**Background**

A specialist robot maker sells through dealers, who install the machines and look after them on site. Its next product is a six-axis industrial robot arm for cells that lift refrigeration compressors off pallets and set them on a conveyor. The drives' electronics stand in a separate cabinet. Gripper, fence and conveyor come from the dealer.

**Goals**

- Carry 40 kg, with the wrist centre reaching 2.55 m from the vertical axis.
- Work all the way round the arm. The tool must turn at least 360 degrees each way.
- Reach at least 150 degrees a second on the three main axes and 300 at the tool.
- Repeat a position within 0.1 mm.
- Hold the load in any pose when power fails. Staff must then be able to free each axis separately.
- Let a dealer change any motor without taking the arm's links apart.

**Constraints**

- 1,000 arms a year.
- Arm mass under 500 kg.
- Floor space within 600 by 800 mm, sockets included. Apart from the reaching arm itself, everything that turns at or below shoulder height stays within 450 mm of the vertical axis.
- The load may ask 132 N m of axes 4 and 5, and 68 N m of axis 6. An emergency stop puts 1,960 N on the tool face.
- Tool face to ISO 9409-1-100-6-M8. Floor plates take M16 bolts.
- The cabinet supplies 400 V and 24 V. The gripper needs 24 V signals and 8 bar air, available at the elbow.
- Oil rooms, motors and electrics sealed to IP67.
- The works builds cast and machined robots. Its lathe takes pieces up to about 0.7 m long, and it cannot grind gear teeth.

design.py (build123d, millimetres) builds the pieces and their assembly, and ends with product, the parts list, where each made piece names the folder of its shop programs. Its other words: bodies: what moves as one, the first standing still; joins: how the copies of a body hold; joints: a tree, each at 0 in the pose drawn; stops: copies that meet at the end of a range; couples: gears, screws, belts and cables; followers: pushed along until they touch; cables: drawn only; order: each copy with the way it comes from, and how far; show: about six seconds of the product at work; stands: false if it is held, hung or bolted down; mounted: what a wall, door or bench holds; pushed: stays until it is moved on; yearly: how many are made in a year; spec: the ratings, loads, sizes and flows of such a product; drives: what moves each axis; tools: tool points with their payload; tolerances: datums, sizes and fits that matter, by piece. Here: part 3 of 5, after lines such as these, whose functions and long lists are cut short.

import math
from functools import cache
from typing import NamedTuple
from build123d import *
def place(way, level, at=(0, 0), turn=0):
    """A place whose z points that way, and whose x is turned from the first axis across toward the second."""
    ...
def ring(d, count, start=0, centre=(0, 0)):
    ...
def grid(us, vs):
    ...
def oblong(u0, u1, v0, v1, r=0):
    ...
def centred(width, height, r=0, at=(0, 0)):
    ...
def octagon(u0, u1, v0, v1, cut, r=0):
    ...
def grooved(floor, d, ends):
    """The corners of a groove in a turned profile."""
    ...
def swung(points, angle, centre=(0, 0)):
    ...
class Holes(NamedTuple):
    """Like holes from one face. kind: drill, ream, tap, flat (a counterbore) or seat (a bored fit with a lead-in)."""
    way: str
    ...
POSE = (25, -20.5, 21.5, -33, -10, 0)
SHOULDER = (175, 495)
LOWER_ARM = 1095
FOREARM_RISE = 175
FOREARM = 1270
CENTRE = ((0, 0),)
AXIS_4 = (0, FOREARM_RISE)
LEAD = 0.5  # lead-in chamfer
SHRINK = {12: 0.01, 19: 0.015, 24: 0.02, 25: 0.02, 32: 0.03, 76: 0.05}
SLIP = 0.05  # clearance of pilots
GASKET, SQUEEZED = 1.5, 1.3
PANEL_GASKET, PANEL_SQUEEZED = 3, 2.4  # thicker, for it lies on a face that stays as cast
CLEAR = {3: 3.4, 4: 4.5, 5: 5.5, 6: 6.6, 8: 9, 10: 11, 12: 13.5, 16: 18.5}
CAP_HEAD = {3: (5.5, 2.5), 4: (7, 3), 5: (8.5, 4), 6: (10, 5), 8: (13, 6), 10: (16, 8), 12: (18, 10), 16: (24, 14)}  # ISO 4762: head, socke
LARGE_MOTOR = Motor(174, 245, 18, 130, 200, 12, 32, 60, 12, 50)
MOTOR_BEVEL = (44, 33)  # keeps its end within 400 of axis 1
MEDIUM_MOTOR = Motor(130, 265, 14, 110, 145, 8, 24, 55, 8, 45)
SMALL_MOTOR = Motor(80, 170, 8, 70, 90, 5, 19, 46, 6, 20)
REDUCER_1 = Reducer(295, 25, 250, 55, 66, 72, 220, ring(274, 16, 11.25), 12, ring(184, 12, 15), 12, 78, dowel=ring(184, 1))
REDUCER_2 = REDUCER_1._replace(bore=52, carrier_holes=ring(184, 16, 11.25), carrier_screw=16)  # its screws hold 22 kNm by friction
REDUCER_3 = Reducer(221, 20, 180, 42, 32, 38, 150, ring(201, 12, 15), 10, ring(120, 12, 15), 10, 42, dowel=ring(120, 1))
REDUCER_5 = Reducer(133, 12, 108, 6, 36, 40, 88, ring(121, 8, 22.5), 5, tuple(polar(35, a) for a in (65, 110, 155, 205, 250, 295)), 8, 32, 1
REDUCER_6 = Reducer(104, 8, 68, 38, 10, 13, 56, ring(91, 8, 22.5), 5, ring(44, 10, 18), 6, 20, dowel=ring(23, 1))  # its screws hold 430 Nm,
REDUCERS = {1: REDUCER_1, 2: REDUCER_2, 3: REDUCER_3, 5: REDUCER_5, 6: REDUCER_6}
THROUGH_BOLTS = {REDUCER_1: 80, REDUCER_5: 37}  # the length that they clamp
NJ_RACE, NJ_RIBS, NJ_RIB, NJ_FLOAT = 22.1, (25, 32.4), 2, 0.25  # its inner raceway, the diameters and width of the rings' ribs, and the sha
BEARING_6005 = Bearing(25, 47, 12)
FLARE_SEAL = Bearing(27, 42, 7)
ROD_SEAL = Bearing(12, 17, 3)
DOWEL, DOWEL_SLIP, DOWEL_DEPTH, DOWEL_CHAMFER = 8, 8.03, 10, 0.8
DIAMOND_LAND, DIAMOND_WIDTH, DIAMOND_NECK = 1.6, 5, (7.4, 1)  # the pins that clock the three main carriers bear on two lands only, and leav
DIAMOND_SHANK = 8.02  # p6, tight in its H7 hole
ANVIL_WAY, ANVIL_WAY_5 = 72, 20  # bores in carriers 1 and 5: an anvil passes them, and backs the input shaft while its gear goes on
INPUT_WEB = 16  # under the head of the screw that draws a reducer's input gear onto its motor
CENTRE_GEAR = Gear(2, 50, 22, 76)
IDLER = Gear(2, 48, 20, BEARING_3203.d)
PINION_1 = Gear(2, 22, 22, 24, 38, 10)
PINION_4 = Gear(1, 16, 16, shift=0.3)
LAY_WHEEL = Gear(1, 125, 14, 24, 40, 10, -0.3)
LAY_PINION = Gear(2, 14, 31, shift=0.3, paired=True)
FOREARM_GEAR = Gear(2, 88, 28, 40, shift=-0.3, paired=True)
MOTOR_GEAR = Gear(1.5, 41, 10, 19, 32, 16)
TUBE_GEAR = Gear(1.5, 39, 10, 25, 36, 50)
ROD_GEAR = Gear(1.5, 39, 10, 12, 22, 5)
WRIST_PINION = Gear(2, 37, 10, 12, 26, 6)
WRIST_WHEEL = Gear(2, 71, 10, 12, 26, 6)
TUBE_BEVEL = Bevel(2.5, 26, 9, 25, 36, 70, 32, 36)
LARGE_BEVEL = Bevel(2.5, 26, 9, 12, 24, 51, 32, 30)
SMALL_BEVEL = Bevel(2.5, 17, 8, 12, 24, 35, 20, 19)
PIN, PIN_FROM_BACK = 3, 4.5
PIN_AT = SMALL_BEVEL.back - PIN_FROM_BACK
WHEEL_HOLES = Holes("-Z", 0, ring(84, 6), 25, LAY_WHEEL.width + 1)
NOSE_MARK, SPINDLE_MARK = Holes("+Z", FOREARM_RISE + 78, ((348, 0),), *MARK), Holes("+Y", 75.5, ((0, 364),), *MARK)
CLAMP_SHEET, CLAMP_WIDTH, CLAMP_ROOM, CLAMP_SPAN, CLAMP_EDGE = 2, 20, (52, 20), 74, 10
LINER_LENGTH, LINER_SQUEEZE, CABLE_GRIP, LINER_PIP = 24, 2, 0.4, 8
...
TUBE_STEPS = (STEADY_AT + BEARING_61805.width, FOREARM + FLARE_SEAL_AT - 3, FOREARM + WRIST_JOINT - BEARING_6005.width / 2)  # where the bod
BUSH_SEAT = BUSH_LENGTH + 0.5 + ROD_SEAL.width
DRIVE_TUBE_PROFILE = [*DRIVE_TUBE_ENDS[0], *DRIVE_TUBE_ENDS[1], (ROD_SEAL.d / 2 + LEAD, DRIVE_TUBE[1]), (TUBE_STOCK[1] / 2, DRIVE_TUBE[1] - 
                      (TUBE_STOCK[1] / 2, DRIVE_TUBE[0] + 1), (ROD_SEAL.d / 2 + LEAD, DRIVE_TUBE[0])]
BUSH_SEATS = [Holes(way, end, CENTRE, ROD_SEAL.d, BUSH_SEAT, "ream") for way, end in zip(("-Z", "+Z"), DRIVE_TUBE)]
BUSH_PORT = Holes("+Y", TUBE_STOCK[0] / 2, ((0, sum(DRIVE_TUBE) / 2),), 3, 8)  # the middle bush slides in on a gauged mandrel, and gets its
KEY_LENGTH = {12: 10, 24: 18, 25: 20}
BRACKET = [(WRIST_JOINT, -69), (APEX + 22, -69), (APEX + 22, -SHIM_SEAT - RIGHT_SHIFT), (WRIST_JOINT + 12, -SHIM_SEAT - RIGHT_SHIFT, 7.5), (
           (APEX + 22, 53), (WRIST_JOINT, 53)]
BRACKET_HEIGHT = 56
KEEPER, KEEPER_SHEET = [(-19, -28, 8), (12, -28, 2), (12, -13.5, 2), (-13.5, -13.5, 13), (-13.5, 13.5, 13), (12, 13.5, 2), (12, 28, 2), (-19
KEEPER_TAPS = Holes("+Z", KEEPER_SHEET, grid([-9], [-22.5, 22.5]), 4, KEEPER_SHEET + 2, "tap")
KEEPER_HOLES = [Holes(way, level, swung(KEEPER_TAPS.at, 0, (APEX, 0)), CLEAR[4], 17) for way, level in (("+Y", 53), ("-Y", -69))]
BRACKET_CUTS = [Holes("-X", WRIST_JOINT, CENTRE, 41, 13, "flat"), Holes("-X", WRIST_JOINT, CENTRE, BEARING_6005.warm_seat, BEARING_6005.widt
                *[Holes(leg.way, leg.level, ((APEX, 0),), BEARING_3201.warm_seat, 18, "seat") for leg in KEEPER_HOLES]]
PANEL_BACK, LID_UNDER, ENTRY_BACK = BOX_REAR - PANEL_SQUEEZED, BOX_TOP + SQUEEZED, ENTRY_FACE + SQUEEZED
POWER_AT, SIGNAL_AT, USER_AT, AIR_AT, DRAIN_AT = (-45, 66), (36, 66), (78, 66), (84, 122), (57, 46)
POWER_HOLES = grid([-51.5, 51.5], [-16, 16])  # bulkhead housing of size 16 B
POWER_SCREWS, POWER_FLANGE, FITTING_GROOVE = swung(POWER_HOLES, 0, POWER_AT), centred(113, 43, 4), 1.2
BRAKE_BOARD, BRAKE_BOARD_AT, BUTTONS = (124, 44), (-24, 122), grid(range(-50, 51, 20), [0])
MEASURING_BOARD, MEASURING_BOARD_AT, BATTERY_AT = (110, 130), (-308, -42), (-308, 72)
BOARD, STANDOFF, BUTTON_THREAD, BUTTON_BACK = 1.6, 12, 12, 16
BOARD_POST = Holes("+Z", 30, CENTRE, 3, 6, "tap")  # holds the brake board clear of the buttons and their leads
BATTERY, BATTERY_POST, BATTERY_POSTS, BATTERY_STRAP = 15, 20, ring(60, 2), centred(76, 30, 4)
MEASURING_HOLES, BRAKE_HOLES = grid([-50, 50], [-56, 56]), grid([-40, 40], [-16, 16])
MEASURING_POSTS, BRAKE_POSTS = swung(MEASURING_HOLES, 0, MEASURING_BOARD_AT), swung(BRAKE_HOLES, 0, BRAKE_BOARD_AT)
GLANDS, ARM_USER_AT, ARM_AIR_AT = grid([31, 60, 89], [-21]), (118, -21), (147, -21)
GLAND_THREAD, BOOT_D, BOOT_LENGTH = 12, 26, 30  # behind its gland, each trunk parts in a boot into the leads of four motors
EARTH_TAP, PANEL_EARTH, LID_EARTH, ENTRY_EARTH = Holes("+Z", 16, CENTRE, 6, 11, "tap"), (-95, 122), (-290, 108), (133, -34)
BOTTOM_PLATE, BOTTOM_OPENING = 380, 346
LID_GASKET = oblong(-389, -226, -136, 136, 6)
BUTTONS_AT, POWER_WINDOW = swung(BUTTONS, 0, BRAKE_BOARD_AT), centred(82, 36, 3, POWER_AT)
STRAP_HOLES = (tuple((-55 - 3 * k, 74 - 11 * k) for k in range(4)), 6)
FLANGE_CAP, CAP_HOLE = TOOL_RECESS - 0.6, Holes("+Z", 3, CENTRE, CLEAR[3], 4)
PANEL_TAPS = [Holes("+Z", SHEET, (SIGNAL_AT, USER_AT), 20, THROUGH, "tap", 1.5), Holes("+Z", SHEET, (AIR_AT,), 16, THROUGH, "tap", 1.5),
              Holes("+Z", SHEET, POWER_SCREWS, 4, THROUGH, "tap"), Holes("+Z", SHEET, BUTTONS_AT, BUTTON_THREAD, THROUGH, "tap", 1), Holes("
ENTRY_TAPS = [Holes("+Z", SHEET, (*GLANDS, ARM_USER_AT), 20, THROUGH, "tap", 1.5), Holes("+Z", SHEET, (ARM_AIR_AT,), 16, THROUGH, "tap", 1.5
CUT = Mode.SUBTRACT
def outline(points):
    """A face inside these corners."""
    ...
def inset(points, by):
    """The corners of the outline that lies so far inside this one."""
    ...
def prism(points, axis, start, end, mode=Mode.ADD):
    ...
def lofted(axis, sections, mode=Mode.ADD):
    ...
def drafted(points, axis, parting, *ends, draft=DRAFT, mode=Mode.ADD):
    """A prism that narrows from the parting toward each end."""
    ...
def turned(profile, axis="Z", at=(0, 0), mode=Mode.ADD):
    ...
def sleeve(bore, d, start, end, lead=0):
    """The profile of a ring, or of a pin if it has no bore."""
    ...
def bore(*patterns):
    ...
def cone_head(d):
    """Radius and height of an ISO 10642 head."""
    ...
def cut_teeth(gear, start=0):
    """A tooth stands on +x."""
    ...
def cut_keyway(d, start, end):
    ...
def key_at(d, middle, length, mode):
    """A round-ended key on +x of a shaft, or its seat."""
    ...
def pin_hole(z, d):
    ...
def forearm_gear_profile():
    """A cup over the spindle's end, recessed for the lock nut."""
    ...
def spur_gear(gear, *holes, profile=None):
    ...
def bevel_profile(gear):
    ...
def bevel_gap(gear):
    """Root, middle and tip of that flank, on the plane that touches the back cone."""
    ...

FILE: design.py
def bevel_gear(gear):
    flank = bevel_gap(gear)
    other = [Vector(p.X, -p.Y, p.Z) for p in flank]
    crown = (flank[2] + other[2]) / 2 + Vector(1, 0, 1)
    with BuildPart() as bevel:
        turned(bevel_profile(gear))
        if gear is TUBE_BEVEL:
            cut_keyway(gear.bore, -gear.back, 0)
        else:
            bore(pin_hole(PIN_FROM_BACK - gear.back, gear.hub_d))
        ends = [Face(Wire([Edge.make_three_point_arc(*[p * k for p in flank]), Edge.make_three_point_arc(flank[2] * k, crown * k, other[2] * k),
                           Edge.make_three_point_arc(*[p * k for p in reversed(other)]), Edge.make_line(other[0] * k, flank[0] * k)])) for k in (0.68, 1.05)]
        gap = loft(ends, ruled=True, mode=Mode.PRIVATE)
        add([Rot(0, 0, 360 * (k + 0.5) / gear.teeth) * gap for k in range(gear.teeth)], mode=CUT)
    return bevel.part


def make_centre_gear():
    return spur_gear(CENTRE_GEAR)


def make_idler():
    return spur_gear(IDLER)


def make_turret_pinion():
    return spur_gear(PINION_1)


def make_lay_wheel():
    return spur_gear(LAY_WHEEL, WHEEL_HOLES)


def make_forearm_gear():
    return spur_gear(FOREARM_GEAR, FOREARM_GEAR_SCREWS, profile=forearm_gear_profile())


def make_motor_gear():
    return spur_gear(MOTOR_GEAR)


def make_tube_gear():
    return spur_gear(TUBE_GEAR)


def make_rod_gear():
    return spur_gear(ROD_GEAR)


def make_wrist_pinion():
    return spur_gear(WRIST_PINION)


def make_wrist_wheel():
    return spur_gear(WRIST_WHEEL, WHEEL_HOLES)


def make_tube_bevel():
    return bevel_gear(TUBE_BEVEL)


def make_large_bevel():
    return bevel_gear(LARGE_BEVEL)


def make_small_bevel():
    return bevel_gear(SMALL_BEVEL)

def make_stem_pinion():
    with BuildPart() as pinion:
        turned(STEM_PINION)
        bore(pin_hole(STEM_PIN, STEM))
        cut_teeth(PINION_4, STEM_TEETH)
    return pinion.part


def make_lay_shaft():
    with BuildPart() as shaft:
        turned(LAY_SHAFT)
        key_at(24, LAY_KEY, KEY_LENGTH[24], CUT)
        cut_teeth(LAY_PINION, LAY_TEETH)
    return shaft.part


# ---- Turned and milled pieces
def turned_piece(profile, *holes):
    with BuildPart() as piece:
        turned(profile)
        if holes:
            bore(*holes)
    return piece.part


def keyed_shaft(profile, d, keys, *holes):
    with BuildPart() as shaft:
        turned(profile)
        bore(*holes)
        for middle in keys:
            key_at(d, middle, KEY_LENGTH[d], CUT)
    return shaft.part


def make_drive_tube():
    return keyed_shaft(DRIVE_TUBE_PROFILE, TUBE_JOURNAL, TUBE_KEYS, BUSH_PORT, *BUSH_SEATS)


def make_drive_rod():
    return keyed_shaft(DRIVE_ROD_PROFILE, 12, [ROD_KEY], pin_hole(FOREARM + APEX - PIN_AT, 12))


def make_wrist_shaft():
    return keyed_shaft(WRIST_SHAFT, 12, [WRIST_SHAFT_KEY], pin_hole(PIN_AT, 12))


def make_forearm_spindle():
    return turned_piece(SPINDLE, FOREARM_GEAR_HOLES, SPINDLE_MARK)


def make_forearm_tube():
    with BuildPart() as tube:
        turned(FOREARM_TUBE)
        for side in (1, -1):
            prism([(side * r, z) for r, z in (*TUBE_FLAT, (50, TUBE_END), (50, TUBE_START))], "Y", -30, 30, CUT)
    return tube.part


def make_cable_tube():
    return turned_piece(CABLE_TUBE)


def make_idler_axle():
    with BuildPart() as axle:
        turned(IDLER_AXLE)
        bore(AXLE_SOCKET)
        prism(hexagon(AXLE_SOCKET.d), "Z", AXLE_KEY_FLOOR, AXLE_TOP, CUT)
    return axle.part


def make_stop_pin():
    return turned_piece(STOP_PIN, STOP_PIN_EYE)


def make_trunnion():
    return turned_piece(TRUNNION, *TRUNNION_CUTS)


def make_flat_cover():
    return turned_piece(FLAT_COVER, *WRIST_COVER_CUTS, *COVER_PLUG)


def make_cone_cover():
    return turned_piece(CONE_COVER, *WRIST_COVER_CUTS, CONE_SCALLOP)


def make_tool_flange():
    return turned_piece(TOOL_FLANGE, *TOOL_FLANGE_CUTS)


def make_bevel_bracket():
    with BuildPart() as bracket:
        prism(BRACKET, "Z", -BRACKET_HEIGHT / 2, BRACKET_HEIGHT / 2)
        bore(*BRACKET_CUTS, *KEEPER_HOLES)
    return bracket.part


# ---- Sheet, gaskets, boards and rubber
def plate(edge, thickness, *holes, window=None, taps=()):
    """A flat piece on z = 0. edge and window are outlines or diameters; holes are (places, diameter)."""
    with BuildPart() as piece:
        for shape, mode in ((edge, Mode.ADD), (window, CUT)):
            if isinstance(shape, list):
                prism(shape, "Z", 0, thickness, mode)
            elif shape:
                turned(sleeve(0, shape, 0, thickness), mode=mode)
        bore(*[Holes("+Z", thickness, at, d, thickness, "flat") for at, d in holes], *taps)
    return piece.part


def make_base_lid():
    return plate(LID, SHEET, (LID_HOLES.at, CLEAR[6]))


def make_connector_panel():
    return plate(PANEL, SHEET, (PANEL_HOLES.at, CLEAR[6]), window=POWER_WINDOW, taps=PANEL_TAPS)


def make_entry_plate():
    return plate(ENTRY_PLATE, SHEET, (ENTRY_HOLES.at, CLEAR[5]), taps=ENTRY_TAPS)


def make_bottom_plate():
    return plate(BOTTOM_PLATE, CLAMP_SHEET, (BOTTOM_HOLES.at, CLEAR[6]), WEEP_HOLE)


def make_harness_guide():
    return plate(GUIDE, SHEET, (GUIDE_HOLES.at, CLEAR[6]), STRAP_HOLES)


def make_battery_strap():
    return plate(BATTERY_STRAP, CLAMP_SHEET, (BATTERY_POSTS, CLEAR[4]))


def make_bearing_keeper():
    return plate(KEEPER, KEEPER_SHEET, taps=[KEEPER_TAPS])


def make_flange_cap():
    with BuildPart() as cap:
        r, top = CAP_HOLE.d / 2, CAP_HOLE.level
        turned([(r, 0), (FLANGE_CAP / 2, 0), (FLANGE_CAP / 2, top), (2 * r, top), (r, top - r)])
    return cap.part


def make_lid_gasket():
    return plate(LID_GASKET, GASKET, (LID_HOLES.at, CLEAR[6]), window=BOX_MOUTH)


def make_panel_gasket():
    return plate(PANEL, PANEL_GASKET, (PANEL_HOLES.at, CLEAR[6]), window=BOX_WINDOW)


def make_entry_gasket():
    return plate(ENTRY_PLATE, GASKET, (ENTRY_HOLES.at, CLEAR[5]), window=ENTRY_WINDOW)


def make_bottom_gasket():
    return plate(BOTTOM_PLATE, GASKET, (BOTTOM_HOLES.at, CLEAR[6]), window=BOTTOM_OPENING)


def make_cover_gasket():
    return plate(SEAM_EDGE, GASKET, (COVER_HOLES.at, CLEAR[6]), window=SEAM_OPENING)


def make_measuring_board():
    return plate(centred(*MEASURING_BOARD), BOARD, (MEASURING_HOLES, 3.2))


def make_brake_board():
    return plate(centred(*BRAKE_BOARD), BOARD, (BRAKE_HOLES, 3.2))


def make_saddle():
    t, half, high, end = CLAMP_SHEET, CLAMP_ROOM[0] / 2, CLAMP_ROOM[1], CLAMP_SPAN / 2 + CLAMP_EDGE
    side = [(half, high, t), (half, 0, 2 * t), (end, 0, 0), (end, t, 0), (half + t, t, t), (half + t, high + t, 2 * t)]
    with BuildPart() as saddle:
        prism(side + [(-x, z, r) for x, z, r in reversed(side)], "Y", -CLAMP_WIDTH / 2, CLAMP_WIDTH / 2)
        bore(Holes("+Z", t, ring(CLAMP_SPAN, 2), CLEAR[6], t, "flat"), Holes("+Z", high + t, CENTRE, LINER_PIP, t, "flat"))
    return saddle.part


def liner(lines):
    """It is slit along its holes and laid round the lines; the saddle squeezes the slit shut, so it is not drawn"""
    (width, height), half = CLAMP_ROOM, LINER_LENGTH / 2
    with BuildPart() as block:
        drafted(oblong(-width / 2, width / 2, -LINER_SQUEEZE / 2, height + LINER_SQUEEZE / 2, 3), "Z", 0, -half, half, draft=1)
        turned(sleeve(0, LINER_PIP - 0.3, height - 1, height + 2 * CLAMP_SHEET, 1), "Y")  # keys it to the saddle
        for d, lane in lines.values():
            turned([(0, -half), (d / 2, -half), ((d - CABLE_GRIP) / 2, 0), (d / 2, half), (0, half)], at=(lane, height / 2), mode=CUT)
    return block.part


def make_arm_liner():
    return liner(ARM_LINES)


def make_motor_liner():
    return liner(MOTOR_LINES)


def make_shoulder_damper():
    """Of 90 Shore A. The screw lies near its back in a wide hole, and takes none of the blow."""
    height, web = BUFFER_TOP - BUFFER_FLOOR, BUFFER_GRIP + 1
    with BuildPart() as damper:
        lofted("Z", [(0, inset(BUFFER, 0)), (height - 1, inset(BUFFER, 0.6)), (height, inset(BUFFER, 1.6))])
        turned([(0, 0), (4.6, 0), (5.1, web), (7, web), (7.2, height), (0, height)], mode=CUT)
        for at in BUFFER_CORES:
            turned([(0, 0), (3.2, 0), (2.2, web), (0, web)], at=at, mode=CUT)
    return damper.part


def make_damper():
    with BuildPart() as damper:
        lofted("Z", [(0, inset(DAMPER, 0)), (DAMPER_HEIGHT - 3, inset(DAMPER, 1)), (DAMPER_HEIGHT, inset(DAMPER, 4))])
        turned([(0, 0), (4, 0), (4.1, 1.1 * DAMPER_GRIP), (7, 1.1 * DAMPER_GRIP), (7.5, DAMPER_HEIGHT), (0, DAMPER_HEIGHT)], mode=CUT)
    return damper.part


def make_arm_pad():
    with BuildPart() as pad:
        drafted(centred(42, 48, 6), "Z", 0, 8, draft=10)
        turned([(0, 0), (4, 0), (4.1, 1.1 * PAD_GRIP), (7, 1.1 * PAD_GRIP), (7.5, 8), (0, 8)], mode=CUT)
    return pad.part


def window_plug(floor):
    shape = centred(*WINDOW)
    with BuildPart() as plug:
        drafted(inset(shape, -3), "Z", 0, PLUG_LIP, draft=20)
        lofted("Z", [(z, inset(shape, by)) for z, by in ((-ARM_WALL - 5, 0), (-ARM_WALL - 2, -1.6), (-ARM_WALL, -1), (0, -1))])  # the bead catches behind the wall
        drafted(inset(shape, 1.3), "Z", -ARM_WALL - 5, floor, mode=CUT)
    return plug.part


def make_window_cover():
    return window_plug(-1)


def make_harness_grommet():
    """Its skin shuts the window, and hugs the four lines that slant through it. It is slit from one side along its holes and laid round them; the window squeezes the slit shut, so it is not drawn"""
    with BuildPart() as grommet:
        add(window_plug(0))
        with BuildSketch() as holes:
            for d, lane in ARM_LINES.values():
                with Locations((lane, 0)):
                    Ellipse((d - CABLE_GRIP) / 2, (d - CABLE_GRIP) / 2 / math.sin(math.radians(WINDOW_SLANT)))
        extrude(holes.sketch, PLUG_LIP, mode=CUT)
    return grommet.part


def make_tube_grommet():
    return turned_piece(TUBE_GROMMET)


def make_harness_seal():
    """It is slit from one end along its holes and laid round the lines; the casting squeezes the slit shut, so it is not drawn"""
    (width, height, r), shape = BOX_EXIT, centred(*BOX_EXIT)
    with BuildPart() as seal:
        drafted(centred(width, height + 10, r), "Z", 0, -3, draft=10)
        lofted("Z", [(z, inset(shape, by)) for z, by in ((0, -2), (SEAL_DEPTH - 4, -1.8), (SEAL_DEPTH, 1))])
        bore(*[Holes("+Z", SEAL_DEPTH, ((y, SEAL_ROW),), d - CABLE_GRIP, SEAL_DEPTH + 3, "flat") for d, y in SEAL_HOLES.values()])
    return seal.part


# ---- Bought parts
def hexagon(flats):
    return list(ring(flats / math.cos(math.pi / 6), 6))


@cache
def cap_screw(d, length):
    head, socket = CAP_HEAD[d]
    with BuildPart() as screw:
        turned([(0, -length), (d / 2 - LEAD, -length), (d / 2, LEAD - length), (d / 2, 0), (head / 2, 0), (head / 2, 0.9 * d), (head / 2 - 0.09 * d, d), (0, d)])
        prism(hexagon(socket), "Z", 0.45 * d, d, CUT)
    return screw.part


def countersunk_screw(d, length):
    head, height = cone_head(d)
    with BuildPart() as screw:
        turned([(0, -length), (d / 2, -length), (d / 2, -height), (head, 0), (0, 0)])
        prism(hexagon(2 * d / 3), "Z", -0.4 * d, 0, CUT)
    return screw.part


def shoulder_screw(grip, head, thread):
    """M6 under an 8 mm shoulder, which seats on the casting and spares the rubber."""
    with BuildPart() as screw:
        turned([(0, -grip - thread), (3, -grip - thread), (3, -grip), (4, -grip), (4, 0), (6.5, 0), (6.5, head - LEAD), (6, head), (0, head)])
        prism(hexagon(4), "Z", head - 2.5, head, CUT)
    return screw.part


def weld_stud(tap, d=6):
    return turned_piece(sleeve(0, d, 0, tap.level), tap)


def washer(hole, d, thickness):
    return plate(d, thickness, window=hole)


def drain_elbow():
    with BuildPart() as elbow:
        turned([(0, -5), (4, -5), (4, 0), (6, 0), (6, 15), (0, 15)])
        turned(sleeve(0, 10, -16, 0), "X", (0, 9))
        bore(Holes("-Z", -5, CENTRE, 5, 16, "flat"), Holes("-X", -16, ((0, 9),), 6, 17, "flat"))
    return elbow.part


def ring_terminal():
    with BuildPart() as terminal:
        turned(sleeve(6.4, 12, 0, 1))
        prism(oblong(-13, -5, -2, 2), "Z", 0, 1)
        turned(sleeve(0, 6, -20, -11), "X", (0, 3.2))
    return terminal.part


@cache
def oil_plug(d, head, length):
    with BuildPart() as plug:
        turned([(0, -length), (d / 2, -length), (d / 2, 0), (head / 2, 0), (head / 2, 3), (0, 3)])
        prism(hexagon(d / 2), "Z", -2, 3, CUT)
    return plug.part


@cache
def parallel_key(d):
    with BuildPart() as key:
        key_at(d, 0, KEY_LENGTH[d], Mode.ADD)
    return key.part


@cache
def o_ring(bore_d, cord):
    with BuildPart() as seal:
        Torus((bore_d + cord) / 2, cord / 2)
    return seal.part


def joint_ring():
    with BuildPart() as seal:
        path = outline(JOINT_RING).outer_wire()
        with BuildSketch(Plane(path @ 0, z_dir=path % 0)):
            Circle(1.25)
        sweep(path=path)
    return seal.part


@cache
def bearing(size, snap_ring=False):
    """The inner ring, and the outer ring with the rolling elements."""
    r, rim, w = size.bore / 2, size.d / 2, size.width
    low, high = r + 0.28 * (rim - r), rim - 0.28 * (rim - r)
    race = [(low, 0.3 * w), (low - 0.5, 0.4 * w), (low - 0.5, 0.6 * w), (low, 0.7 * w)]
    outside = grooved(SNAP_RING_D, size.d, SNAP_RING[::-1]) * snap_ring + [(rim, 0)]
    return (turned_piece([(r, 0), (low, 0), *race, (low, w), (r, w)]),
            turned_piece([(high, 0), (high, 0.6), (low + 0.03, 0.6), *[(a + 0.03, z) for a, z in race], (low + 0.03, w - 0.6), (high, w - 0.6), (high, w), (rim, w), *outside]))


@cache
def roller_bearing(size):
    """The inner ring, with its one rib at the top, and the outer ring with the rollers. Each is pressed by itself, and they slide together."""
    r, rim, w, race = size.bore / 2, size.d / 2, size.width, NJ_RACE / 2
    (low, high), end = (d / 2 for d in NJ_RIBS), w - NJ_RIB - NJ_FLOAT
    rollers = [(high, NJ_RIB), (race + 0.02, NJ_RIB), (race + 0.02, end - 0.3), (race + 0.3, end), (high, end)]
    return (turned_piece([(r, 0), (race - LEAD, 0), (race, NJ_RIB), (race, w - NJ_RIB), (low - 0.3, w - NJ_RIB), (low, w - NJ_RIB + 0.3), (low, w), (r, w)]),
            turned_piece([(high, 0), *rollers, (high, w), (rim, w), (rim, 0)]))


def dowel():
    return turned_piece(sleeve(0, DOWEL, 0, 2 * DOWEL_DEPTH, DOWEL_CHAMFER))


def diamond_pin():
    """The half that stands out is relieved along x, the line from it to the pilot."""
    r, shank, neck, land, tip = (d / 2 for d in (DOWEL, DIAMOND_SHANK, DIAMOND_NECK[0], DIAMOND_LAND, DIAMOND_WIDTH))
    head, end, c = DOWEL_DEPTH + DIAMOND_NECK[1], 2 * DOWEL_DEPTH, DOWEL_CHAMFER
    with BuildPart() as pin:
        turned([(0, 0), (shank - c, 0), (shank, c), (shank, DOWEL_DEPTH), (neck, DOWEL_DEPTH), (neck, head), (r, head), (r, end - c), (r - c, end), (0, end)])
        for angle in (0, 180):
            prism(swung([(land, -r), (tip, 0), (land, r), (DOWEL, r), (DOWEL, -r)], angle), "Z", DOWEL_DEPTH, 2 * DOWEL_DEPTH, CUT)
    return pin.part


def lip_seal(size):
    r, rim, w = size.bore / 2, size.d / 2, size.width
    wall = (rim - r) / 4
    return turned_piece([(rim, 0), (rim, w), (r + wall / 2, w), (r, 0.3 * w), (r, 0.1 * w), (r + wall, 0.1 * w), (r + 1.5 * wall, 0.7 * w), (rim - wall, 0.7 * w), (rim - wall, 0)])


def lock_nut():
    """The hexagon in its rim is the socket of the locking screw."""
    r, rim = SPINDLE_THREAD[0] / 2, NUT_D / 2
    with BuildPart() as nut:
        turned([(r, 0), (rim, 0), (rim, NUT_WIDTH - 4), (47.5, NUT_WIDTH), (r, NUT_WIDTH)])
        for angle in range(45, 360, 90):
            prism(swung(oblong(rim - 3.5, rim + 2, -4, 4), angle), "Z", 0, NUT_WIDTH, CUT)
        bore(Holes("+X", rim, ((0, 7),), 8, 1, "flat"))
        prism(swung(hexagon(4), 0, (0, 7)), "X", rim - 5, rim, CUT)
    return nut.part


def motor_plugs(motor):
    """The mouths of the power and the resolver socket."""
    return [(motor.side / 2 + 12, side * 13, 24 - motor.length) for side in (1, -1)]


@cache
def servo(motor):
    """Stator, rotor, brake and resolver. The flange's face is z = 0 and the shaft points up."""
    half, end, r, room = motor.side / 2, -motor.length, motor.shaft / 2, 0.36 * motor.side
    flute, gap = 0.16 * motor.side, 0.24 * motor.side
    with BuildPart() as stator:
        prism(octagon(-half, half, -half, half, 0.085 * motor.side), "Z", end, 0)
        bore(Holes("-Z", end, ring(motor.pcd - CAP_HEAD[motor.screw][0] - 3 + 2 * flute, 4, 45), 2 * flute, motor.length - motor.flange, "flat"),
             Holes("+Z", 0, ring(motor.pcd, 4, 45), CLEAR[motor.screw], motor.flange, "flat"))
        for share in (-0.24, -0.2, -0.16, 0.16, 0.2, 0.24):  # cooling grooves
            prism(centred(4, 0.018 * motor.side, 0, (-half, share * motor.side)), "Z", 0.66 * end, -motor.flange - 4, CUT)
            for side in (1, -1):
                prism(centred(0.012 * motor.side, 2, 0, (share * motor.side, side * half)), "Z", 0.66 * end, -motor.flange - 4, CUT)
        for side in (1, -1):  # notches of the tie screws, and dimples in the end shield
            for z in (0.71 * end, -motor.flange / 2):
                prism(centred(0.05 * motor.side, motor.flange - 4, 1, (side * 0.26 * motor.side, z)), "X", -half, 3 - half, CUT)
            turned([(0, -half), (0.04 * motor.side, -half), (0, 3 - half)], "X", (side * 0.24 * motor.side, 0.82 * end), CUT)
        for z in (0.68 * end, end + 8):  # seams of the end shield and its lid
            with BuildPart(mode=CUT):
                prism(centred(motor.side, motor.side), "Z", z - 1, z)
                prism(centred(motor.side - 2, motor.side - 2), "Z", z - 1, z, CUT)
        if motor is LARGE_MOTOR:
            prism([(-half, end), (MOTOR_BEVEL[0] - half, end), (-half, end + MOTOR_BEVEL[1])], "Y", -half, half, CUT)
        near, far = 0.2 * motor.side, 0.44 * motor.side
        for at in grid([-near, near], [-far, far]) + grid([-near if motor is LARGE_MOTOR else -far, far], [-near, near]):  # screws of the lid
            turned(sleeve(0, 0.05 * motor.side, end - 3, end + 1, 0.8), at=at)
        plate_z, plate_width = motor_plugs(motor)[0][2], min(0.6 * motor.side, 68)
        prism(centred(plate_width, 30, 14, (0, plate_z)), "X", half - 2, half + 3)  # plate of the sockets, and its screws
        for at in ring(22, 2, 90, (0, plate_z)) + ring(58, 2, 0, (0, plate_z)) * (plate_width > 60):
            turned(sleeve(0, 5, half, half + 5.5, LEAD), "X", at)
        for x, y, z in motor_plugs(motor):
            turned(sleeve(0, 20, half - 2, x, 1), "X", (y, z))
        turned(sleeve(0, motor.pilot - SLIP, -1, 4, LEAD))
        turned(sleeve(motor.pilot + 1.3, motor.pilot + 6.7, -1.6, 0), mode=CUT)  # O-ring groove
        turned([(0, 5), (r + 0.03, 5), (r + 0.03, -24), (gap + 0.5, -24), (gap + 0.5, 0.6 * end), (r + 0.03, 0.6 * end), (r + 0.03, 0.66 * end), (room, 0.66 * end), (room, 0.82 * end),
                (26, 0.82 * end), (26, end + 8), (0, end + 8)], mode=CUT)
    with BuildPart() as rotor:
        turned([(0, end + 12), (r, end + 12), (r, 0.6 * end + 0.05), (gap, 0.6 * end + 0.05), (gap, -24.05), (r, -24.05), (r, motor.shaft_length - 1), (r - 1, motor.shaft_length), (0, motor.shaft_length)])
        if motor.key:
            key_at(motor.shaft, motor.shaft_length - 3 - motor.key / 2, motor.key, Mode.ADD)
            bore(motor.end_tap)
        else:
            bore(Holes("+Z", motor.shaft_length, CENTRE, STEM - SHRINK[STEM], STEM_LENGTH + 2, "seat"))
            bore(pin_hole(STEM_PIN - MOTOR_WALL, motor.shaft))
    brake = turned_piece(sleeve(motor.shaft + 1, 2 * room, 0.82 * end, 0.66 * end))
    resolver = turned_piece(sleeve(motor.shaft + 1, 52, end + 8, end + 26))
    return stator.part, rotor.part, brake, resolver


@cache
def reducer(unit):
    """Case, output carrier with the cycloid discs, and input shaft.  On axes 2 and 3 the input is a gear that is fast on the motor."""
    r, body, through = unit.carrier / 2, (unit.body - SLIP) / 2, THROUGH_BOLTS.get(unit)
    ridge = (body - r) / 3
    races = [(r + a * ridge, z + b * ridge) for z in (2 * ridge - unit.back, unit.front - 2 * ridge) for a, b in ((0, -1), (1, 0), (0, 1))]
    groove, flange = ([(body, a), (reach, a), (reach, b), (body, b)] for a, b, reach in ((unit.groove - 1.35, unit.groove + 1.35, body - 1.55), (0, unit.flange, unit.flange_d / 2)))
    case = turned_piece([(r + 0.05, -unit.back), (body - 1, -unit.back), (body, 1 - unit.back), *(groove + flange if unit.groove < 0 else flange + groove),
                         (body, unit.front - 1), (body - 1, unit.front), (r + 0.05, unit.front), *[(a + 0.05, z) for a, z in reversed(races)]],
                        Holes("+Z", unit.flange, unit.case_holes, CLEAR[unit.case_screw], unit.flange, "flat"), *[DRAIN_PORT] * (unit is REDUCER_1))
    floor = unit.out - 12
    inside = ([(unit.bore / 2, unit.out), (unit.bore / 2, -30), (ANVIL_WAY / 2, -30), (ANVIL_WAY / 2, 2 - unit.back), (ANVIL_WAY / 2 + 1, -unit.back)] if unit is REDUCER_1
              else [(0, unit.out), (0, floor), (unit.bore / 2, floor), (unit.bore / 2, -unit.back)])
    holes = ([Holes("+Z", unit.out, unit.carrier_holes, CLEAR[unit.carrier_screw], through, "flat"),
              Holes("-Z", -unit.back, unit.carrier_holes, CAP_HEAD[unit.carrier_screw][0] + 1.5, unit.back + unit.out - through, "flat")] if through else [carrier_taps(unit)])
    with BuildPart() as carrier:
        turned([(r, -unit.back), *races, (r - SLIP / 2, unit.front), (r - SLIP / 2, unit.out - LEAD), (r - LEAD, unit.out), *inside])
        turned(sleeve(unit.bore - 2, unit.bore + 4, floor - 12, floor - 6), mode=CUT)
        bore(*holes, Holes("+Z", unit.out, unit.dowel, DOWEL, DOWEL_DEPTH, "flat"))
        if unit is REDUCER_5:
            turned(sleeve(0, ANVIL_WAY_5, floor, unit.out), mode=CUT)
    with BuildPart() as shaft:
        d = unit.bore - 0.1
        if unit not in MOTOR_INPUTS:
            turned(sleeve(d - 2, d + 4, floor - 11.95, floor - 6.05))
        if unit is REDUCER_1:
            turned([(32, -29), (d / 2, -29), (d / 2, TRAIN_1 - BASE_SEAT), (38, TRAIN_1 - BASE_SEAT), (38, TRAIN_1 - BASE_SEAT + 22), (32, TRAIN_1 - BASE_SEAT + 22)])
            key_at(76, TRAIN_1 - BASE_SEAT + 11, 18, Mode.ADD)
        elif unit in MOTOR_INPUTS:
            motor, face = MOTOR_INPUTS[unit]
            seat, end, head = (motor.shaft - SHRINK[motor.shaft]) / 2, face + motor.shaft_length, CAP_HEAD[motor.end_screw][0] / 2 + 1
            turned([(seat, face + 6), (d / 2, face + 6), (d / 2, floor - 2), (d / 2 - 1, floor - 1), (head, floor - 1), *grooved(CLEAR[motor.end_screw], 2 * head, (end + INPUT_WEB, end))[:3], (seat, end)])
            cut_keyway(motor.shaft, face + 6, end)
        else:
            shoulder = STUB_INPUTS[unit]
            turned([(0, shoulder - 16), (5.5, shoulder - 16), (6, shoulder - 15.5), (6, shoulder), (d / 2, shoulder), (d / 2, floor - 1), (0, floor - 1)])
            if unit is REDUCER_5:
                key_at(12, shoulder - 8, KEY_LENGTH[12], Mode.ADD)
            else:
                bore(pin_hole(shoulder - PIN_FROM_BACK, 12))
    return case, carrier.part, shaft.part


def carrier_taps(unit):
    return Holes("+Z", unit.out, unit.carrier_holes, unit.carrier_screw, 2.3 * unit.carrier_screw, "tap")

@cache
def fitting(thread, flats, d, height, passage=0, length=SHEET):
    """A socket, gland or union that screws into a plate, with an O-ring's groove under its hexagon."""
    with BuildPart() as part:
        turned([(passage / 2, -length), (thread / 2, -length), (thread / 2, 0), (d / 2, 0), (d / 2, height - 2), (d / 2 - 2, height), (passage / 2, height)])
        prism(hexagon(flats), "Z", 0, 5)
        turned(sleeve(thread, thread + 3.3, 0, FITTING_GROOVE), mode=CUT)
        turned(sleeve(0, passage or d - 7, -length if passage else height - 10, height), mode=CUT)
    return part.part


def power_socket():
    with BuildPart() as socket:
        prism(POWER_FLANGE, "Z", 0, 4)
        prism(centred(86, 42, 5), "Z", 4, 28)
        prism(centred(78, 34, 3), "Z", -22 - SQUEEZED, 0)
        prism(centred(78, 34, 3), "Z", 14, 28, CUT)
        bore(Holes("+Z", 4, POWER_HOLES, CLEAR[4], 4, "flat"), Holes("+Z", 14, grid(range(-28, 29, 8), [-9, 0, 9]), 3, 8, "flat"))
    return socket.part


def breakout_boot():
    """It shrinks onto the gland's long thread. The trunk's cores run through it unbroken."""
    r, neck = BOOT_D / 2, GLAND_THREAD - SHEET + 1
    return turned_piece([(9.98, 0), (r - 1, 0), (r - 1, neck), (r, neck + 6), (r, BOOT_LENGTH, 1), (0, BOOT_LENGTH), (0, 2 * neck), (7.2, 2 * neck), (7.2, neck), (9.98, neck)])


def push_button():
    """It screws into the panel, which takes both the finger and the squeeze of its O-ring. The collar stands over the button, so that a knock frees no brake.

    Its two leads end in a plug that passes the tapped hole, so it may come tight at any angle."""
    with BuildPart() as button:
        turned([(0, -BUTTON_BACK), (5.3, -BUTTON_BACK), (5.3, -SHEET), (BUTTON_THREAD / 2, -SHEET), (BUTTON_THREAD / 2, 0), (9, 0), (9, 2.5), (0, 2.5)])
        prism(hexagon(13), "Z", 2.5, 6.5)
        turned(sleeve(BUTTON_THREAD, BUTTON_THREAD + 3.3, 0, FITTING_GROOVE), mode=CUT)
        turned([(0, 6), (4.5, 6), (4.5, 4), (5, 4), (5, 7), (0, 7)], mode=CUT)
    return button.part


def battery():
    with BuildPart() as pack:
        prism(oblong(-22, 22, BATTERY_POST - BATTERY, BATTERY_POST, 6), "Y", -26, 26)
    return pack.part


# ---- The links in the pose
BASE = Rot(0, 0, 180)
FRAME = BASE * Rot(0, 0, POSE[0])
ARM = FRAME * Pos(SHOULDER[0], 0, SHOULDER[1]) * Rot(0, POSE[1], 0)
HOUSING = ARM * Pos(0, 0, LOWER_ARM) * Rot(0, POSE[2], 0)
TUBE = HOUSING * Pos(0, 0, FOREARM_RISE) * Rot(POSE[3], 0, 0)
WRIST = TUBE * Pos(FOREARM, 0, 0)
TILT = WRIST * Rot(0, POSE[4], 0)
TOOL = TILT * Rot(POSE[5], 0, 0)


def meshed(gear, at, other, other_at, other_turn):
    """The turn at which a gear's teeth stand in the other's gaps."""
    line = math.degrees(math.atan2(at[1] - other_at[1], at[0] - other_at[0]))
    return line + 180 + 180 / gear.teeth - (other_turn - line) * other.teeth / gear.teeth


IDLER_TURN = meshed(IDLER, IDLER_AT, CENTRE_GEAR, (0, 0), 0)
ROTOR_1_TURN = meshed(PINION_1, MOTOR_1_AT, IDLER, IDLER_AT, IDLER_TURN)
LAY_TURN = meshed(LAY_PINION, LAY_AT, FOREARM_GEAR, AXIS_4, POSE[3])
ROTOR_TURNS = (meshed(PINION_4, MOTOR_4_AT, LAY_WHEEL, LAY_AT, LAY_TURN), meshed(MOTOR_GEAR, MOTOR_5_AT, TUBE_GEAR, AXIS_4, POSE[3]), meshed(MOTOR_GEAR, MOTOR_6_AT, ROD_GEAR, AXIS_4, POSE[3]))
RIGHT_TURN, LEFT_TURN = 180 + 180 / LARGE_BEVEL.teeth, 180 + 180 / SMALL_BEVEL.teeth
WHEEL_5_TURN, WHEEL_6_TURN = (meshed(WRIST_WHEEL, (0, 0), WRIST_PINION, (APEX, 0), turn) for turn in (RIGHT_TURN, LEFT_TURN))
INPUT_6_TURN = WHEEL_6_TURN + POSE[4] - 180 / SMALL_BEVEL.teeth

FLIP = Rot(180, 0, 0)
UNIT = {1: BASE * Pos(0, 0, BASE_SEAT), 2: FRAME * place("-Y", DRUM_SEAT, SHOULDER), 3: HOUSING * place("-Y", BOSS_3_FACE),
        5: WRIST * place("+Y", REDUCER_5_SEAT - REDUCER_5.flange), 6: TILT * place("+X", REDUCER_6_SEAT)}
CARRIER = {k: UNIT[k] * Rot(0, 0, sense * POSE[k - 1]) for k, sense in ((1, 1), (2, -1), (3, 1), (5, 1), (6, 1))}
STATOR = {1: FRAME * place("-Z", TURRET_TOP, MOTOR_1_AT, MOTOR_1_ANGLE - 90), 2: FRAME * place("-Y", MOTOR_2_FACE, SHOULDER, 180), 3: HOUSING * place("-Y", MOTOR_3_FACE, turn=90),
          **{k: HOUSING * place("+X", MOTOR_WALL, at, turn) for k, at, turn in zip((4, 5, 6), WRIST_MOTORS, (270, 0, 0))}}
ROTOR = {1: FRAME * place("-Z", TURRET_TOP, MOTOR_1_AT, ROTOR_1_TURN), 2: STATOR[2], 3: STATOR[3],
         **{k: HOUSING * place("+X", MOTOR_WALL, at, turn) for k, at, turn in zip((4, 5, 6), WRIST_MOTORS, ROTOR_TURNS)}}
INPUT = {1: CARRIER[1], 2: UNIT[2] * Rot(0, 0, 180), 3: UNIT[3] * Rot(0, 0, 90), 5: UNIT[5] * Rot(0, 0, -WHEEL_5_TURN), 6: UNIT[6] * Rot(0, 0, INPUT_6_TURN)}
IDLER_LINE = FRAME * place("+Z", 0, IDLER_AT, IDLER_TURN)
LAY_LINE = HOUSING * place("+X", 0, LAY_AT, LAY_TURN)
FORE_LINE = TUBE * place("+X", 0)
RIGHT_LINE, LEFT_LINE = WRIST * place("-Y", -RIGHT_SHIFT, (APEX, 0), RIGHT_TURN), WRIST * place("+Y", 0, (APEX, 0), LEFT_TURN)
CROSS_LINE, TILT_LINE, TOOL_LINE = WRIST * place("+Y", 0, turn=WHEEL_6_TURN), TILT * place("+Y", 0), TOOL * place("+X", 0)
WRIST_SHAFTS = {"right shaft": RIGHT_LINE, "left shaft": LEFT_LINE, "cross shaft": CROSS_LINE}
RIGHT_COVER, LEFT_COVER = WRIST * place("-Y", RIGHT_SEAT), WRIST * place("+Y", LEFT_SEAT)
PANEL_FRONT, ENTRY_FRONT = PANEL_BACK - SHEET, ENTRY_BACK + SHEET
MOTOR_LINKS = {1: "frame", 2: "frame", 3: "elbow", 4: "elbow", 5: "elbow", 6: "elbow"}
MOTOR_SIZES = {"Large": (2,), "Medium": (1, 3), "Forearm": (4,), "Small": (5, 6)}


def up(line, z):
    return line * Pos(0, 0, z)


def on(body, *places):
    return [(body, at) for at in places]


def over(body, link, holes, lift=0):
    return on(body, *[link * at for at in holes.places(lift)])


def spread(body, link, way, level, points):
    return on(body, *[link * place(way, level, p) for p in points])


# ---- Where each copy sits, and the body that carries it
EARTH_STUDS = [("base", BASE * place("+X", PANEL_BACK, PANEL_EARTH, 90)), ("base", BASE * place("-Z", LID_UNDER, LID_EARTH)), ("elbow", HOUSING * place("-X", ENTRY_BACK, ENTRY_EARTH))]
EARTH_POINTS = (over("base", BASE, EARTH_HOLE) + [(body, up(at, EARTH_TAP.level)) for body, at in EARTH_STUDS]
                + [("frame", FRAME * FRAME_EARTH.places()[0] * Rot(0, 0, 90)), ("lower arm", ARM * ARM_EARTH.places()[0] * Rot(0, 0, 90))])
# Each liner's clamps, from the connector box onward
CLAMPED = {name: on("base", BASE * place("+Z", BOX_CLAMP_HOLES.level, at, 90)) + on("frame", FRAME * DECK_SIDES[side]) for name, at, side in zip(LINERS, BOX_CLAMPS, DECK_SIDES)}
CLAMPED["Arm liner"] += spread("lower arm", ARM, "-Y", CLAMP_HOLES.level, grid([0], CLAMPS))
SADDLES = [row for rows in CLAMPED.values() for row in rows]
MOUNTS = {
    "Base": on("base", BASE),
    "Bottom gasket": on("base", BASE * place("-Z", BASE_LEDGE)),
    "Bottom plate": on("base", BASE * place("-Z", BASE_LEDGE - SQUEEZED)),
    "Bottom screw": over("base", BASE, BOTTOM_HOLES, SQUEEZED + CLAMP_SHEET),
    "Harness seal": on("base", BASE * place("+X", BOX_EXIT_FACE, BOX_EXIT_AT)),
    "Lid gasket": on("base", up(BASE, BOX_TOP)),
    "Base lid": on("base", up(BASE, LID_UNDER)),
    "Lid screw": over("base", BASE, LID_HOLES, SQUEEZED + SHEET),
    "Panel gasket": on("base", BASE * place("+X", PANEL_BACK)),
    "Connector panel": on("base", BASE * place("+X", PANEL_FRONT)),
    "Panel screw": over("base", BASE, PANEL_HOLES, PANEL_SQUEEZED + SHEET),
    "Socket gasket": on("base", BASE * place("-X", PANEL_FRONT, POWER_AT)),
    "Power socket": on("base", BASE * place("-X", PANEL_FRONT - SQUEEZED, POWER_AT)),
    "Socket screw": spread("base", BASE, "-X", PANEL_FRONT - SQUEEZED - 4, POWER_SCREWS),
    "Earth stud": EARTH_STUDS,
    "Earth terminal": EARTH_POINTS,
    "Earth screw": [(body, up(at, 1)) for body, at in EARTH_POINTS],
    "Drain elbow": over("base", UNIT[1], DRAIN_PORT),
    "Drain union": on("base", BASE * place("-X", PANEL_FRONT, DRAIN_AT)),
    "Drain O-ring": on("base", BASE * place("-X", PANEL_FRONT - FITTING_GROOVE / 2, DRAIN_AT)),
    "Signal socket": spread("base", BASE, "-X", PANEL_FRONT, (SIGNAL_AT, USER_AT)) + on("elbow", HOUSING * place("+X", ENTRY_FRONT, ARM_USER_AT)),
    "Air union": on("base", BASE * place("-X", PANEL_FRONT, AIR_AT)) + on("elbow", HOUSING * place("+X", ENTRY_FRONT, ARM_AIR_AT)),
    "Standoff": spread("base", BASE, "-Z", LID_UNDER, MEASURING_POSTS),
    "Board post": spread("base", BASE, "+X", PANEL_BACK, BRAKE_POSTS),
    "Measuring board": on("base", BASE * place("-Z", LID_UNDER - STANDOFF, MEASURING_BOARD_AT)),
    "Brake board": on("base", BASE * place("-X", PANEL_BACK + BOARD_POST.level + BOARD, BRAKE_BOARD_AT)),
    "Board screw": spread("base", BASE, "-Z", LID_UNDER - STANDOFF - BOARD, MEASURING_POSTS)
    + spread("base", BASE, "+X", PANEL_BACK + BOARD_POST.level + BOARD, BRAKE_POSTS),
    "Brake button": spread("base", BASE, "-X", PANEL_FRONT, BUTTONS_AT),
    "Button O-ring": spread("base", BASE, "-X", PANEL_FRONT - FITTING_GROOVE / 2, BUTTONS_AT),
    "Battery": on("base", BASE * place("-Z", LID_UNDER, BATTERY_AT)),
    "Battery pad": on("base", BASE * place("-Z", LID_UNDER, BATTERY_AT)),
    "Battery post": spread("base", BASE, "-Z", LID_UNDER, swung(BATTERY_POSTS, 0, BATTERY_AT)),
    "Battery strap": on("base", BASE * place("-Z", LID_UNDER - BATTERY_POST, BATTERY_AT)),
    "Saddle": SADDLES,
    **{name: [(body, at * Rot(90, 0, 0)) for body, at in rows] for name, rows in CLAMPED.items()},
    "Battery screw": spread("base", BASE, "-Z", LID_UNDER - BATTERY_POST - CLAMP_SHEET, swung(BATTERY_POSTS, 0, BATTERY_AT)),
    "Case 1 screw": over("base", BASE, CASE_1_HOLES, REDUCER_1.flange),
    "Frame": on("frame", FRAME),
    "Carrier 1 screw": over("frame", FRAME, CARRIER_1_HOLES, THROUGH_BOLTS[REDUCER_1]),
    "Cable tube": on("frame", FRAME),
    "Cable tube O-ring": on("frame", up(FRAME, sum(TUBE_GROOVE[2]) / 2)),
    "Tube grommet": on("frame", up(FRAME, CABLE_WAY_TOP), up(FRAME, CABLE_TUBE[0][1]) * FLIP),
    "Stop pin": on("stop pin", FRAME * Pos(*STOP_PIN_AT)),
    "Stop pin screw": over("frame", FRAME, PIVOT_HOLE),
    "Centre gear": on("input 1", up(FRAME, TRAIN_1)),
    "Idler": on("idler", up(IDLER_LINE, IDLER_SEAT + IDLER.width) * FLIP),
    "Axle O-ring": on("frame", up(IDLER_LINE, sum(AXLE_GROOVE[2]) / 2)),
    "Idler axle": on("frame", IDLER_LINE),
    "Turret pinion": on("rotor 1", up(ROTOR[1], MEDIUM_MOTOR.shaft_length) * FLIP),
    "Pinion washer": over("rotor 1", ROTOR[1], MEDIUM_MOTOR.end_tap),
    "Pinion screw": over("rotor 1", ROTOR[1], MEDIUM_MOTOR.end_tap, END_WASHERS[MEDIUM_MOTOR][2]),
    "Input 2 screw": over("rotor 2", ROTOR[2], LARGE_MOTOR.end_tap, INPUT_WEB),
    "Input 3 screw": over("rotor 3", ROTOR[3], MEDIUM_MOTOR.end_tap, INPUT_WEB),
    "Motor 1 screw": over("frame", FRAME, MOTOR_1_HOLES, MEDIUM_MOTOR.flange),
    "Motor 2 screw": over("frame", FRAME, MOTOR_2_HOLES, LARGE_MOTOR.flange),
    "Case 2 screw": over("frame", FRAME, CASE_2_HOLES, REDUCER_2.flange),
    "Large oil plug": over("frame", FRAME, DRUM_PLUGS) + over("frame", FRAME, TURRET_PLUG),
    "Filler plug": over("frame", FRAME, FILLERS),
    "Lower arm": on("lower arm", ARM),
    "Carrier 2 screw": over("lower arm", ARM, CARRIER_2_HOLES),
    "Carrier 3 screw": over("lower arm", ARM, CARRIER_3_HOLES),
    "Shoulder damper": on("lower arm", *[ARM * at * Rot(0, 0, turn) for at, turn in zip(DAMPER_2_HOLES.places(), (180, 0))]),
    "Shoulder damper screw": over("lower arm", ARM, DAMPER_2_HOLES, BUFFER_GRIP),
    "Damper": on("lower arm", *[ARM * at * Rot(0, 0, 180) for at in DAMPER_3_HOLES.places()]),
    "Damper screw": over("lower arm", ARM, DAMPER_3_HOLES, DAMPER_GRIP),
    "Arm pad": over("lower arm", ARM, PAD_HOLE),
    "Pad screw": over("lower arm", ARM, PAD_HOLE, 4),
    "Window cover": spread("lower arm", ARM, "+Y", ARM_INNER, grid([0], WINDOWS)),
    "Harness grommet": spread("lower arm", ARM, "-Y", ARM_OUTER, grid([0], CABLE_WINDOWS)),
    "Saddle screw": [row for body, at in SADDLES for row in spread(body, at, "+Z", CLAMP_SHEET, ring(CLAMP_SPAN, 2))],
    "Elbow housing": on("elbow", HOUSING),
    "Case 3 screw": over("elbow", HOUSING, CASE_3_HOLES, REDUCER_3.flange),
    "Motor 3 screw": over("elbow", HOUSING, MOTOR_3_HOLES, MEDIUM_MOTOR.flange),
    "Wrist motor screw": over("elbow", HOUSING, WRIST_MOTOR_HOLES, SMALL_MOTOR.flange),
    "Cover gasket": on("elbow", HOUSING * SEAM * place("+X", SEAM_OFFSET)),
    "Elbow cover": on("elbow", HOUSING),
    "Elbow cover screw": over("elbow", HOUSING, COVER_HOLES, COVER_SEAT - SEAM_OFFSET),
    "Entry gasket": on("elbow", HOUSING * place("+X", ENTRY_FACE)),
    "Entry plate": on("elbow", HOUSING * place("+X", ENTRY_BACK)),
    "Entry screw": over("elbow", HOUSING, ENTRY_HOLES, SQUEEZED + SHEET),
    "Gland": spread("elbow", HOUSING, "+X", ENTRY_FRONT, GLANDS),
    "Breakout boot": spread("elbow", HOUSING, "-X", ENTRY_BACK, GLANDS[:2]),
    **{name: spread("base", BASE, "-X", PANEL_FRONT - FITTING_GROOVE / 2, on_panel) + spread("elbow", HOUSING, "+X", ENTRY_FRONT + FITTING_GROOVE / 2, on_entry)
       for name, on_panel, on_entry in (("Gland O-ring", (SIGNAL_AT, USER_AT), (ARM_USER_AT, *GLANDS)), ("Union O-ring", (AIR_AT,), (ARM_AIR_AT,)))},
    "Small oil plug": over("elbow", HOUSING, SIDE_PLUGS) + [row for plug in BOSS_PLUGS for row in over("elbow", HOUSING, plug)]
    + over("forearm", WRIST, WRIST_PLUG) + over("forearm", RIGHT_COVER, COVER_PLUG[1]) + over("elbow", HOUSING, GEAR_PLUG),
    "Gear case": on("elbow", HOUSING),
    "Gear case screw": over("elbow", HOUSING, GEAR_CASE_HOLES, GEAR_SCREW_SEAT - GEAR_JOINT),
    "Dowel": spread("elbow", HOUSING, "+X", GEAR_JOINT - DOWEL_DEPTH, GEAR_CASE_DOWELS) + spread("forearm", WRIST, "+X", WRIST_JOINT - DOWEL_DEPTH, WRIST_DOWELS)
    + spread("flange", CARRIER[6], "+Z", REDUCER_6.out - DOWEL_DEPTH, REDUCER_6.dowel),
    "Diamond pin": [row for k, body in ((1, "frame"), (2, "lower arm"), (3, "lower arm")) for row in spread(body, CARRIER[k], "+Z", REDUCERS[k].out - DOWEL_DEPTH, REDUCERS[k].dowel)],
    "Harness guide": on("elbow", HOUSING * place("+X", GUIDE_HOLES.level)),
    "Guide screw": over("elbow", HOUSING, GUIDE_HOLES, SHEET),
    "Stem pinion": on("rotor 4", up(ROTOR[4], -MOTOR_WALL)),
    "Motor gear": on("rotor 5", up(ROTOR[5], SMALL_MOTOR.shaft_length) * FLIP) + on("rotor 6", up(ROTOR[6], SMALL_MOTOR.shaft_length - MOTOR_GEAR.width - MOTOR_GEAR.hub)),
    "Stem pin": on("rotor 4", ROTOR[4] * place("+Y", 0, (0, STEM_PIN - MOTOR_WALL))),
    "Gear washer": [row for k in (5, 6) for row in over(f"rotor {k}", ROTOR[k], SMALL_MOTOR.end_tap)],
    "Gear screw": [row for k in (5, 6) for row in over(f"rotor {k}", ROTOR[k], SMALL_MOTOR.end_tap, END_WASHERS[SMALL_MOTOR][2])],
    "Lay shaft": on("lay shaft", LAY_LINE),
    "Lay key": on("lay shaft", up(LAY_LINE, LAY_KEY)),
    "Lay wheel": on("lay shaft", up(LAY_LINE, LAY_WHEEL_AT)),
    "Forearm seal": on("elbow", up(FORE_LINE, NOSE_END - 11)),
    "Forearm spindle": on("forearm", FORE_LINE),
    "Forearm tube": on("forearm", FORE_LINE),
    "Forearm flare": on("forearm", WRIST),
    "Lock nut": on("forearm", up(FORE_LINE, REAR_CONE - NUT_WIDTH)),
    "Forearm gear": on("forearm", up(FORE_LINE, SPINDLE_END - WHEEL_WEB)),
    "Forearm gear screw": over("forearm", FORE_LINE, FOREARM_GEAR_HOLES, WHEEL_WEB),
    "Drive tube": on("drive tube", FORE_LINE),
    "Tube key": on("drive tube", *[up(FORE_LINE, x) for x in TUBE_KEYS]),
    "Tube gear": on("drive tube", up(FORE_LINE, DRIVE_TUBE[0])),
    "Tube bevel": on("drive tube", up(FORE_LINE, FOREARM + APEX)),
    "Flanged bush": on("drive tube", up(FORE_LINE, DRIVE_TUBE[0]) * FLIP, up(FORE_LINE, DRIVE_TUBE[1])),
    "Middle bush": on("drive tube", up(FORE_LINE, sum(DRIVE_TUBE) / 2)),
    "Rod seal": on("drive tube", up(FORE_LINE, DRIVE_TUBE[0] + BUSH_SEAT - ROD_SEAL.width), up(FORE_LINE, DRIVE_TUBE[1] - BUSH_SEAT + ROD_SEAL.width) * FLIP),
    "Tube seal": on("forearm", up(FORE_LINE, TUBE_SEAL_AT)),
    "Flare seal": on("forearm", up(FORE_LINE, FOREARM + FLARE_SEAL_AT + FLARE_SEAL.width) * FLIP),
    "Bevel shim": on("drive tube", up(FORE_LINE, TUBE_STEPS[2] + BEARING_6005.width)),
    "Drive rod": on("drive rod", FORE_LINE),
    "Rod gear": on("drive rod", up(FORE_LINE, DRIVE_ROD[0])),
    "Small key": [(body, up(line, WRIST_SHAFT_KEY)) for body, line in WRIST_SHAFTS.items()] + on("drive rod", up(FORE_LINE, ROD_KEY)),
    "Bevel bracket": on("forearm", WRIST),
    "Bracket screw": over("forearm", WRIST, BRACKET_HOLES, 12),
    "Bearing shim": [(body, up(line, SHIM_SEAT - SHIM)) for body, line in zip(("forearm", "forearm", "tilt"), WRIST_SHAFTS.values())],
    "Bearing keeper": on("forearm", *[WRIST * place(way, level, (APEX, 0)) * Pos(0, 0, SMALL_BEVEL.back - KEEPER_SHEET) for way, level in (("+Y", 0), ("-Y", -RIGHT_SHIFT))]),
    "Keeper screw": [row for holes in KEEPER_HOLES for row in over("forearm", WRIST, holes)],
    "Vent plug": over("forearm", WRIST, WRIST_VENT),
    "Wrist shaft": list(WRIST_SHAFTS.items()),
    "Large bevel": on("right shaft", up(RIGHT_LINE, -RIGHT_SHIFT) * FLIP),
    "Small bevel": on("drive rod", up(FORE_LINE, FOREARM + APEX)) + on("left shaft", LEFT_LINE * FLIP) + on("cross shaft", CROSS_LINE * FLIP) + on("input 6", up(INPUT[6], -REDUCER_6_SEAT) * FLIP),
    "Wrist pinion": on("right shaft", up(RIGHT_LINE, WRIST_GEARS) * FLIP) + on("left shaft", up(LEFT_LINE, WRIST_GEARS) * FLIP),
    "Wrist wheel": on("input 5", WRIST * place("+Y", -WRIST_GEARS - RIGHT_SHIFT, turn=WHEEL_5_TURN)) + on("cross shaft", up(CROSS_LINE, WRIST_GEARS) * FLIP),
    "Wrist O-ring": on("forearm", WRIST * place("+X", WRIST_JOINT - 1)),
    "Wrist housing": on("forearm", WRIST),
    "Wrist screw": spread("forearm", WRIST, "+X", WRIST_SCREW_SEAT, WRIST_SCREWS),
    "Case 5 screw": over("forearm", WRIST, CASE_5_HOLES, REDUCER_5.flange),
    "Tilt seal": on("forearm", up(TILT_LINE, TILT_BEARING - 0.5) * FLIP),
    "Flat cover": on("forearm", RIGHT_COVER),
    "Cone cover": on("forearm", LEFT_COVER),
    "Cover O-ring": on("forearm", up(RIGHT_COVER, -3), up(LEFT_COVER, -3)),
    "Wrist cover screw": over("forearm", RIGHT_COVER, WRIST_COVER_CUTS[1]) + over("forearm", LEFT_COVER, WRIST_COVER_CUTS[1]),
    "Tilt body": on("tilt", TILT),
    "Carrier 5 screw": over("tilt", TILT, CARRIER_5_HOLES, THROUGH_BOLTS[REDUCER_5]),
    "Trunnion": on("tilt", TILT_LINE),
    "Trunnion screw": over("tilt", TILT_LINE, TRUNNION_CUTS[1]),
    "Case 6 screw": over("tilt", TILT, CASE_6_HOLES, REDUCER_6.flange),
    "Tool flange": on("flange", TOOL_LINE),
    "Flange screw": over("flange", TOOL_LINE, TOOL_FLANGE_SCREWS),
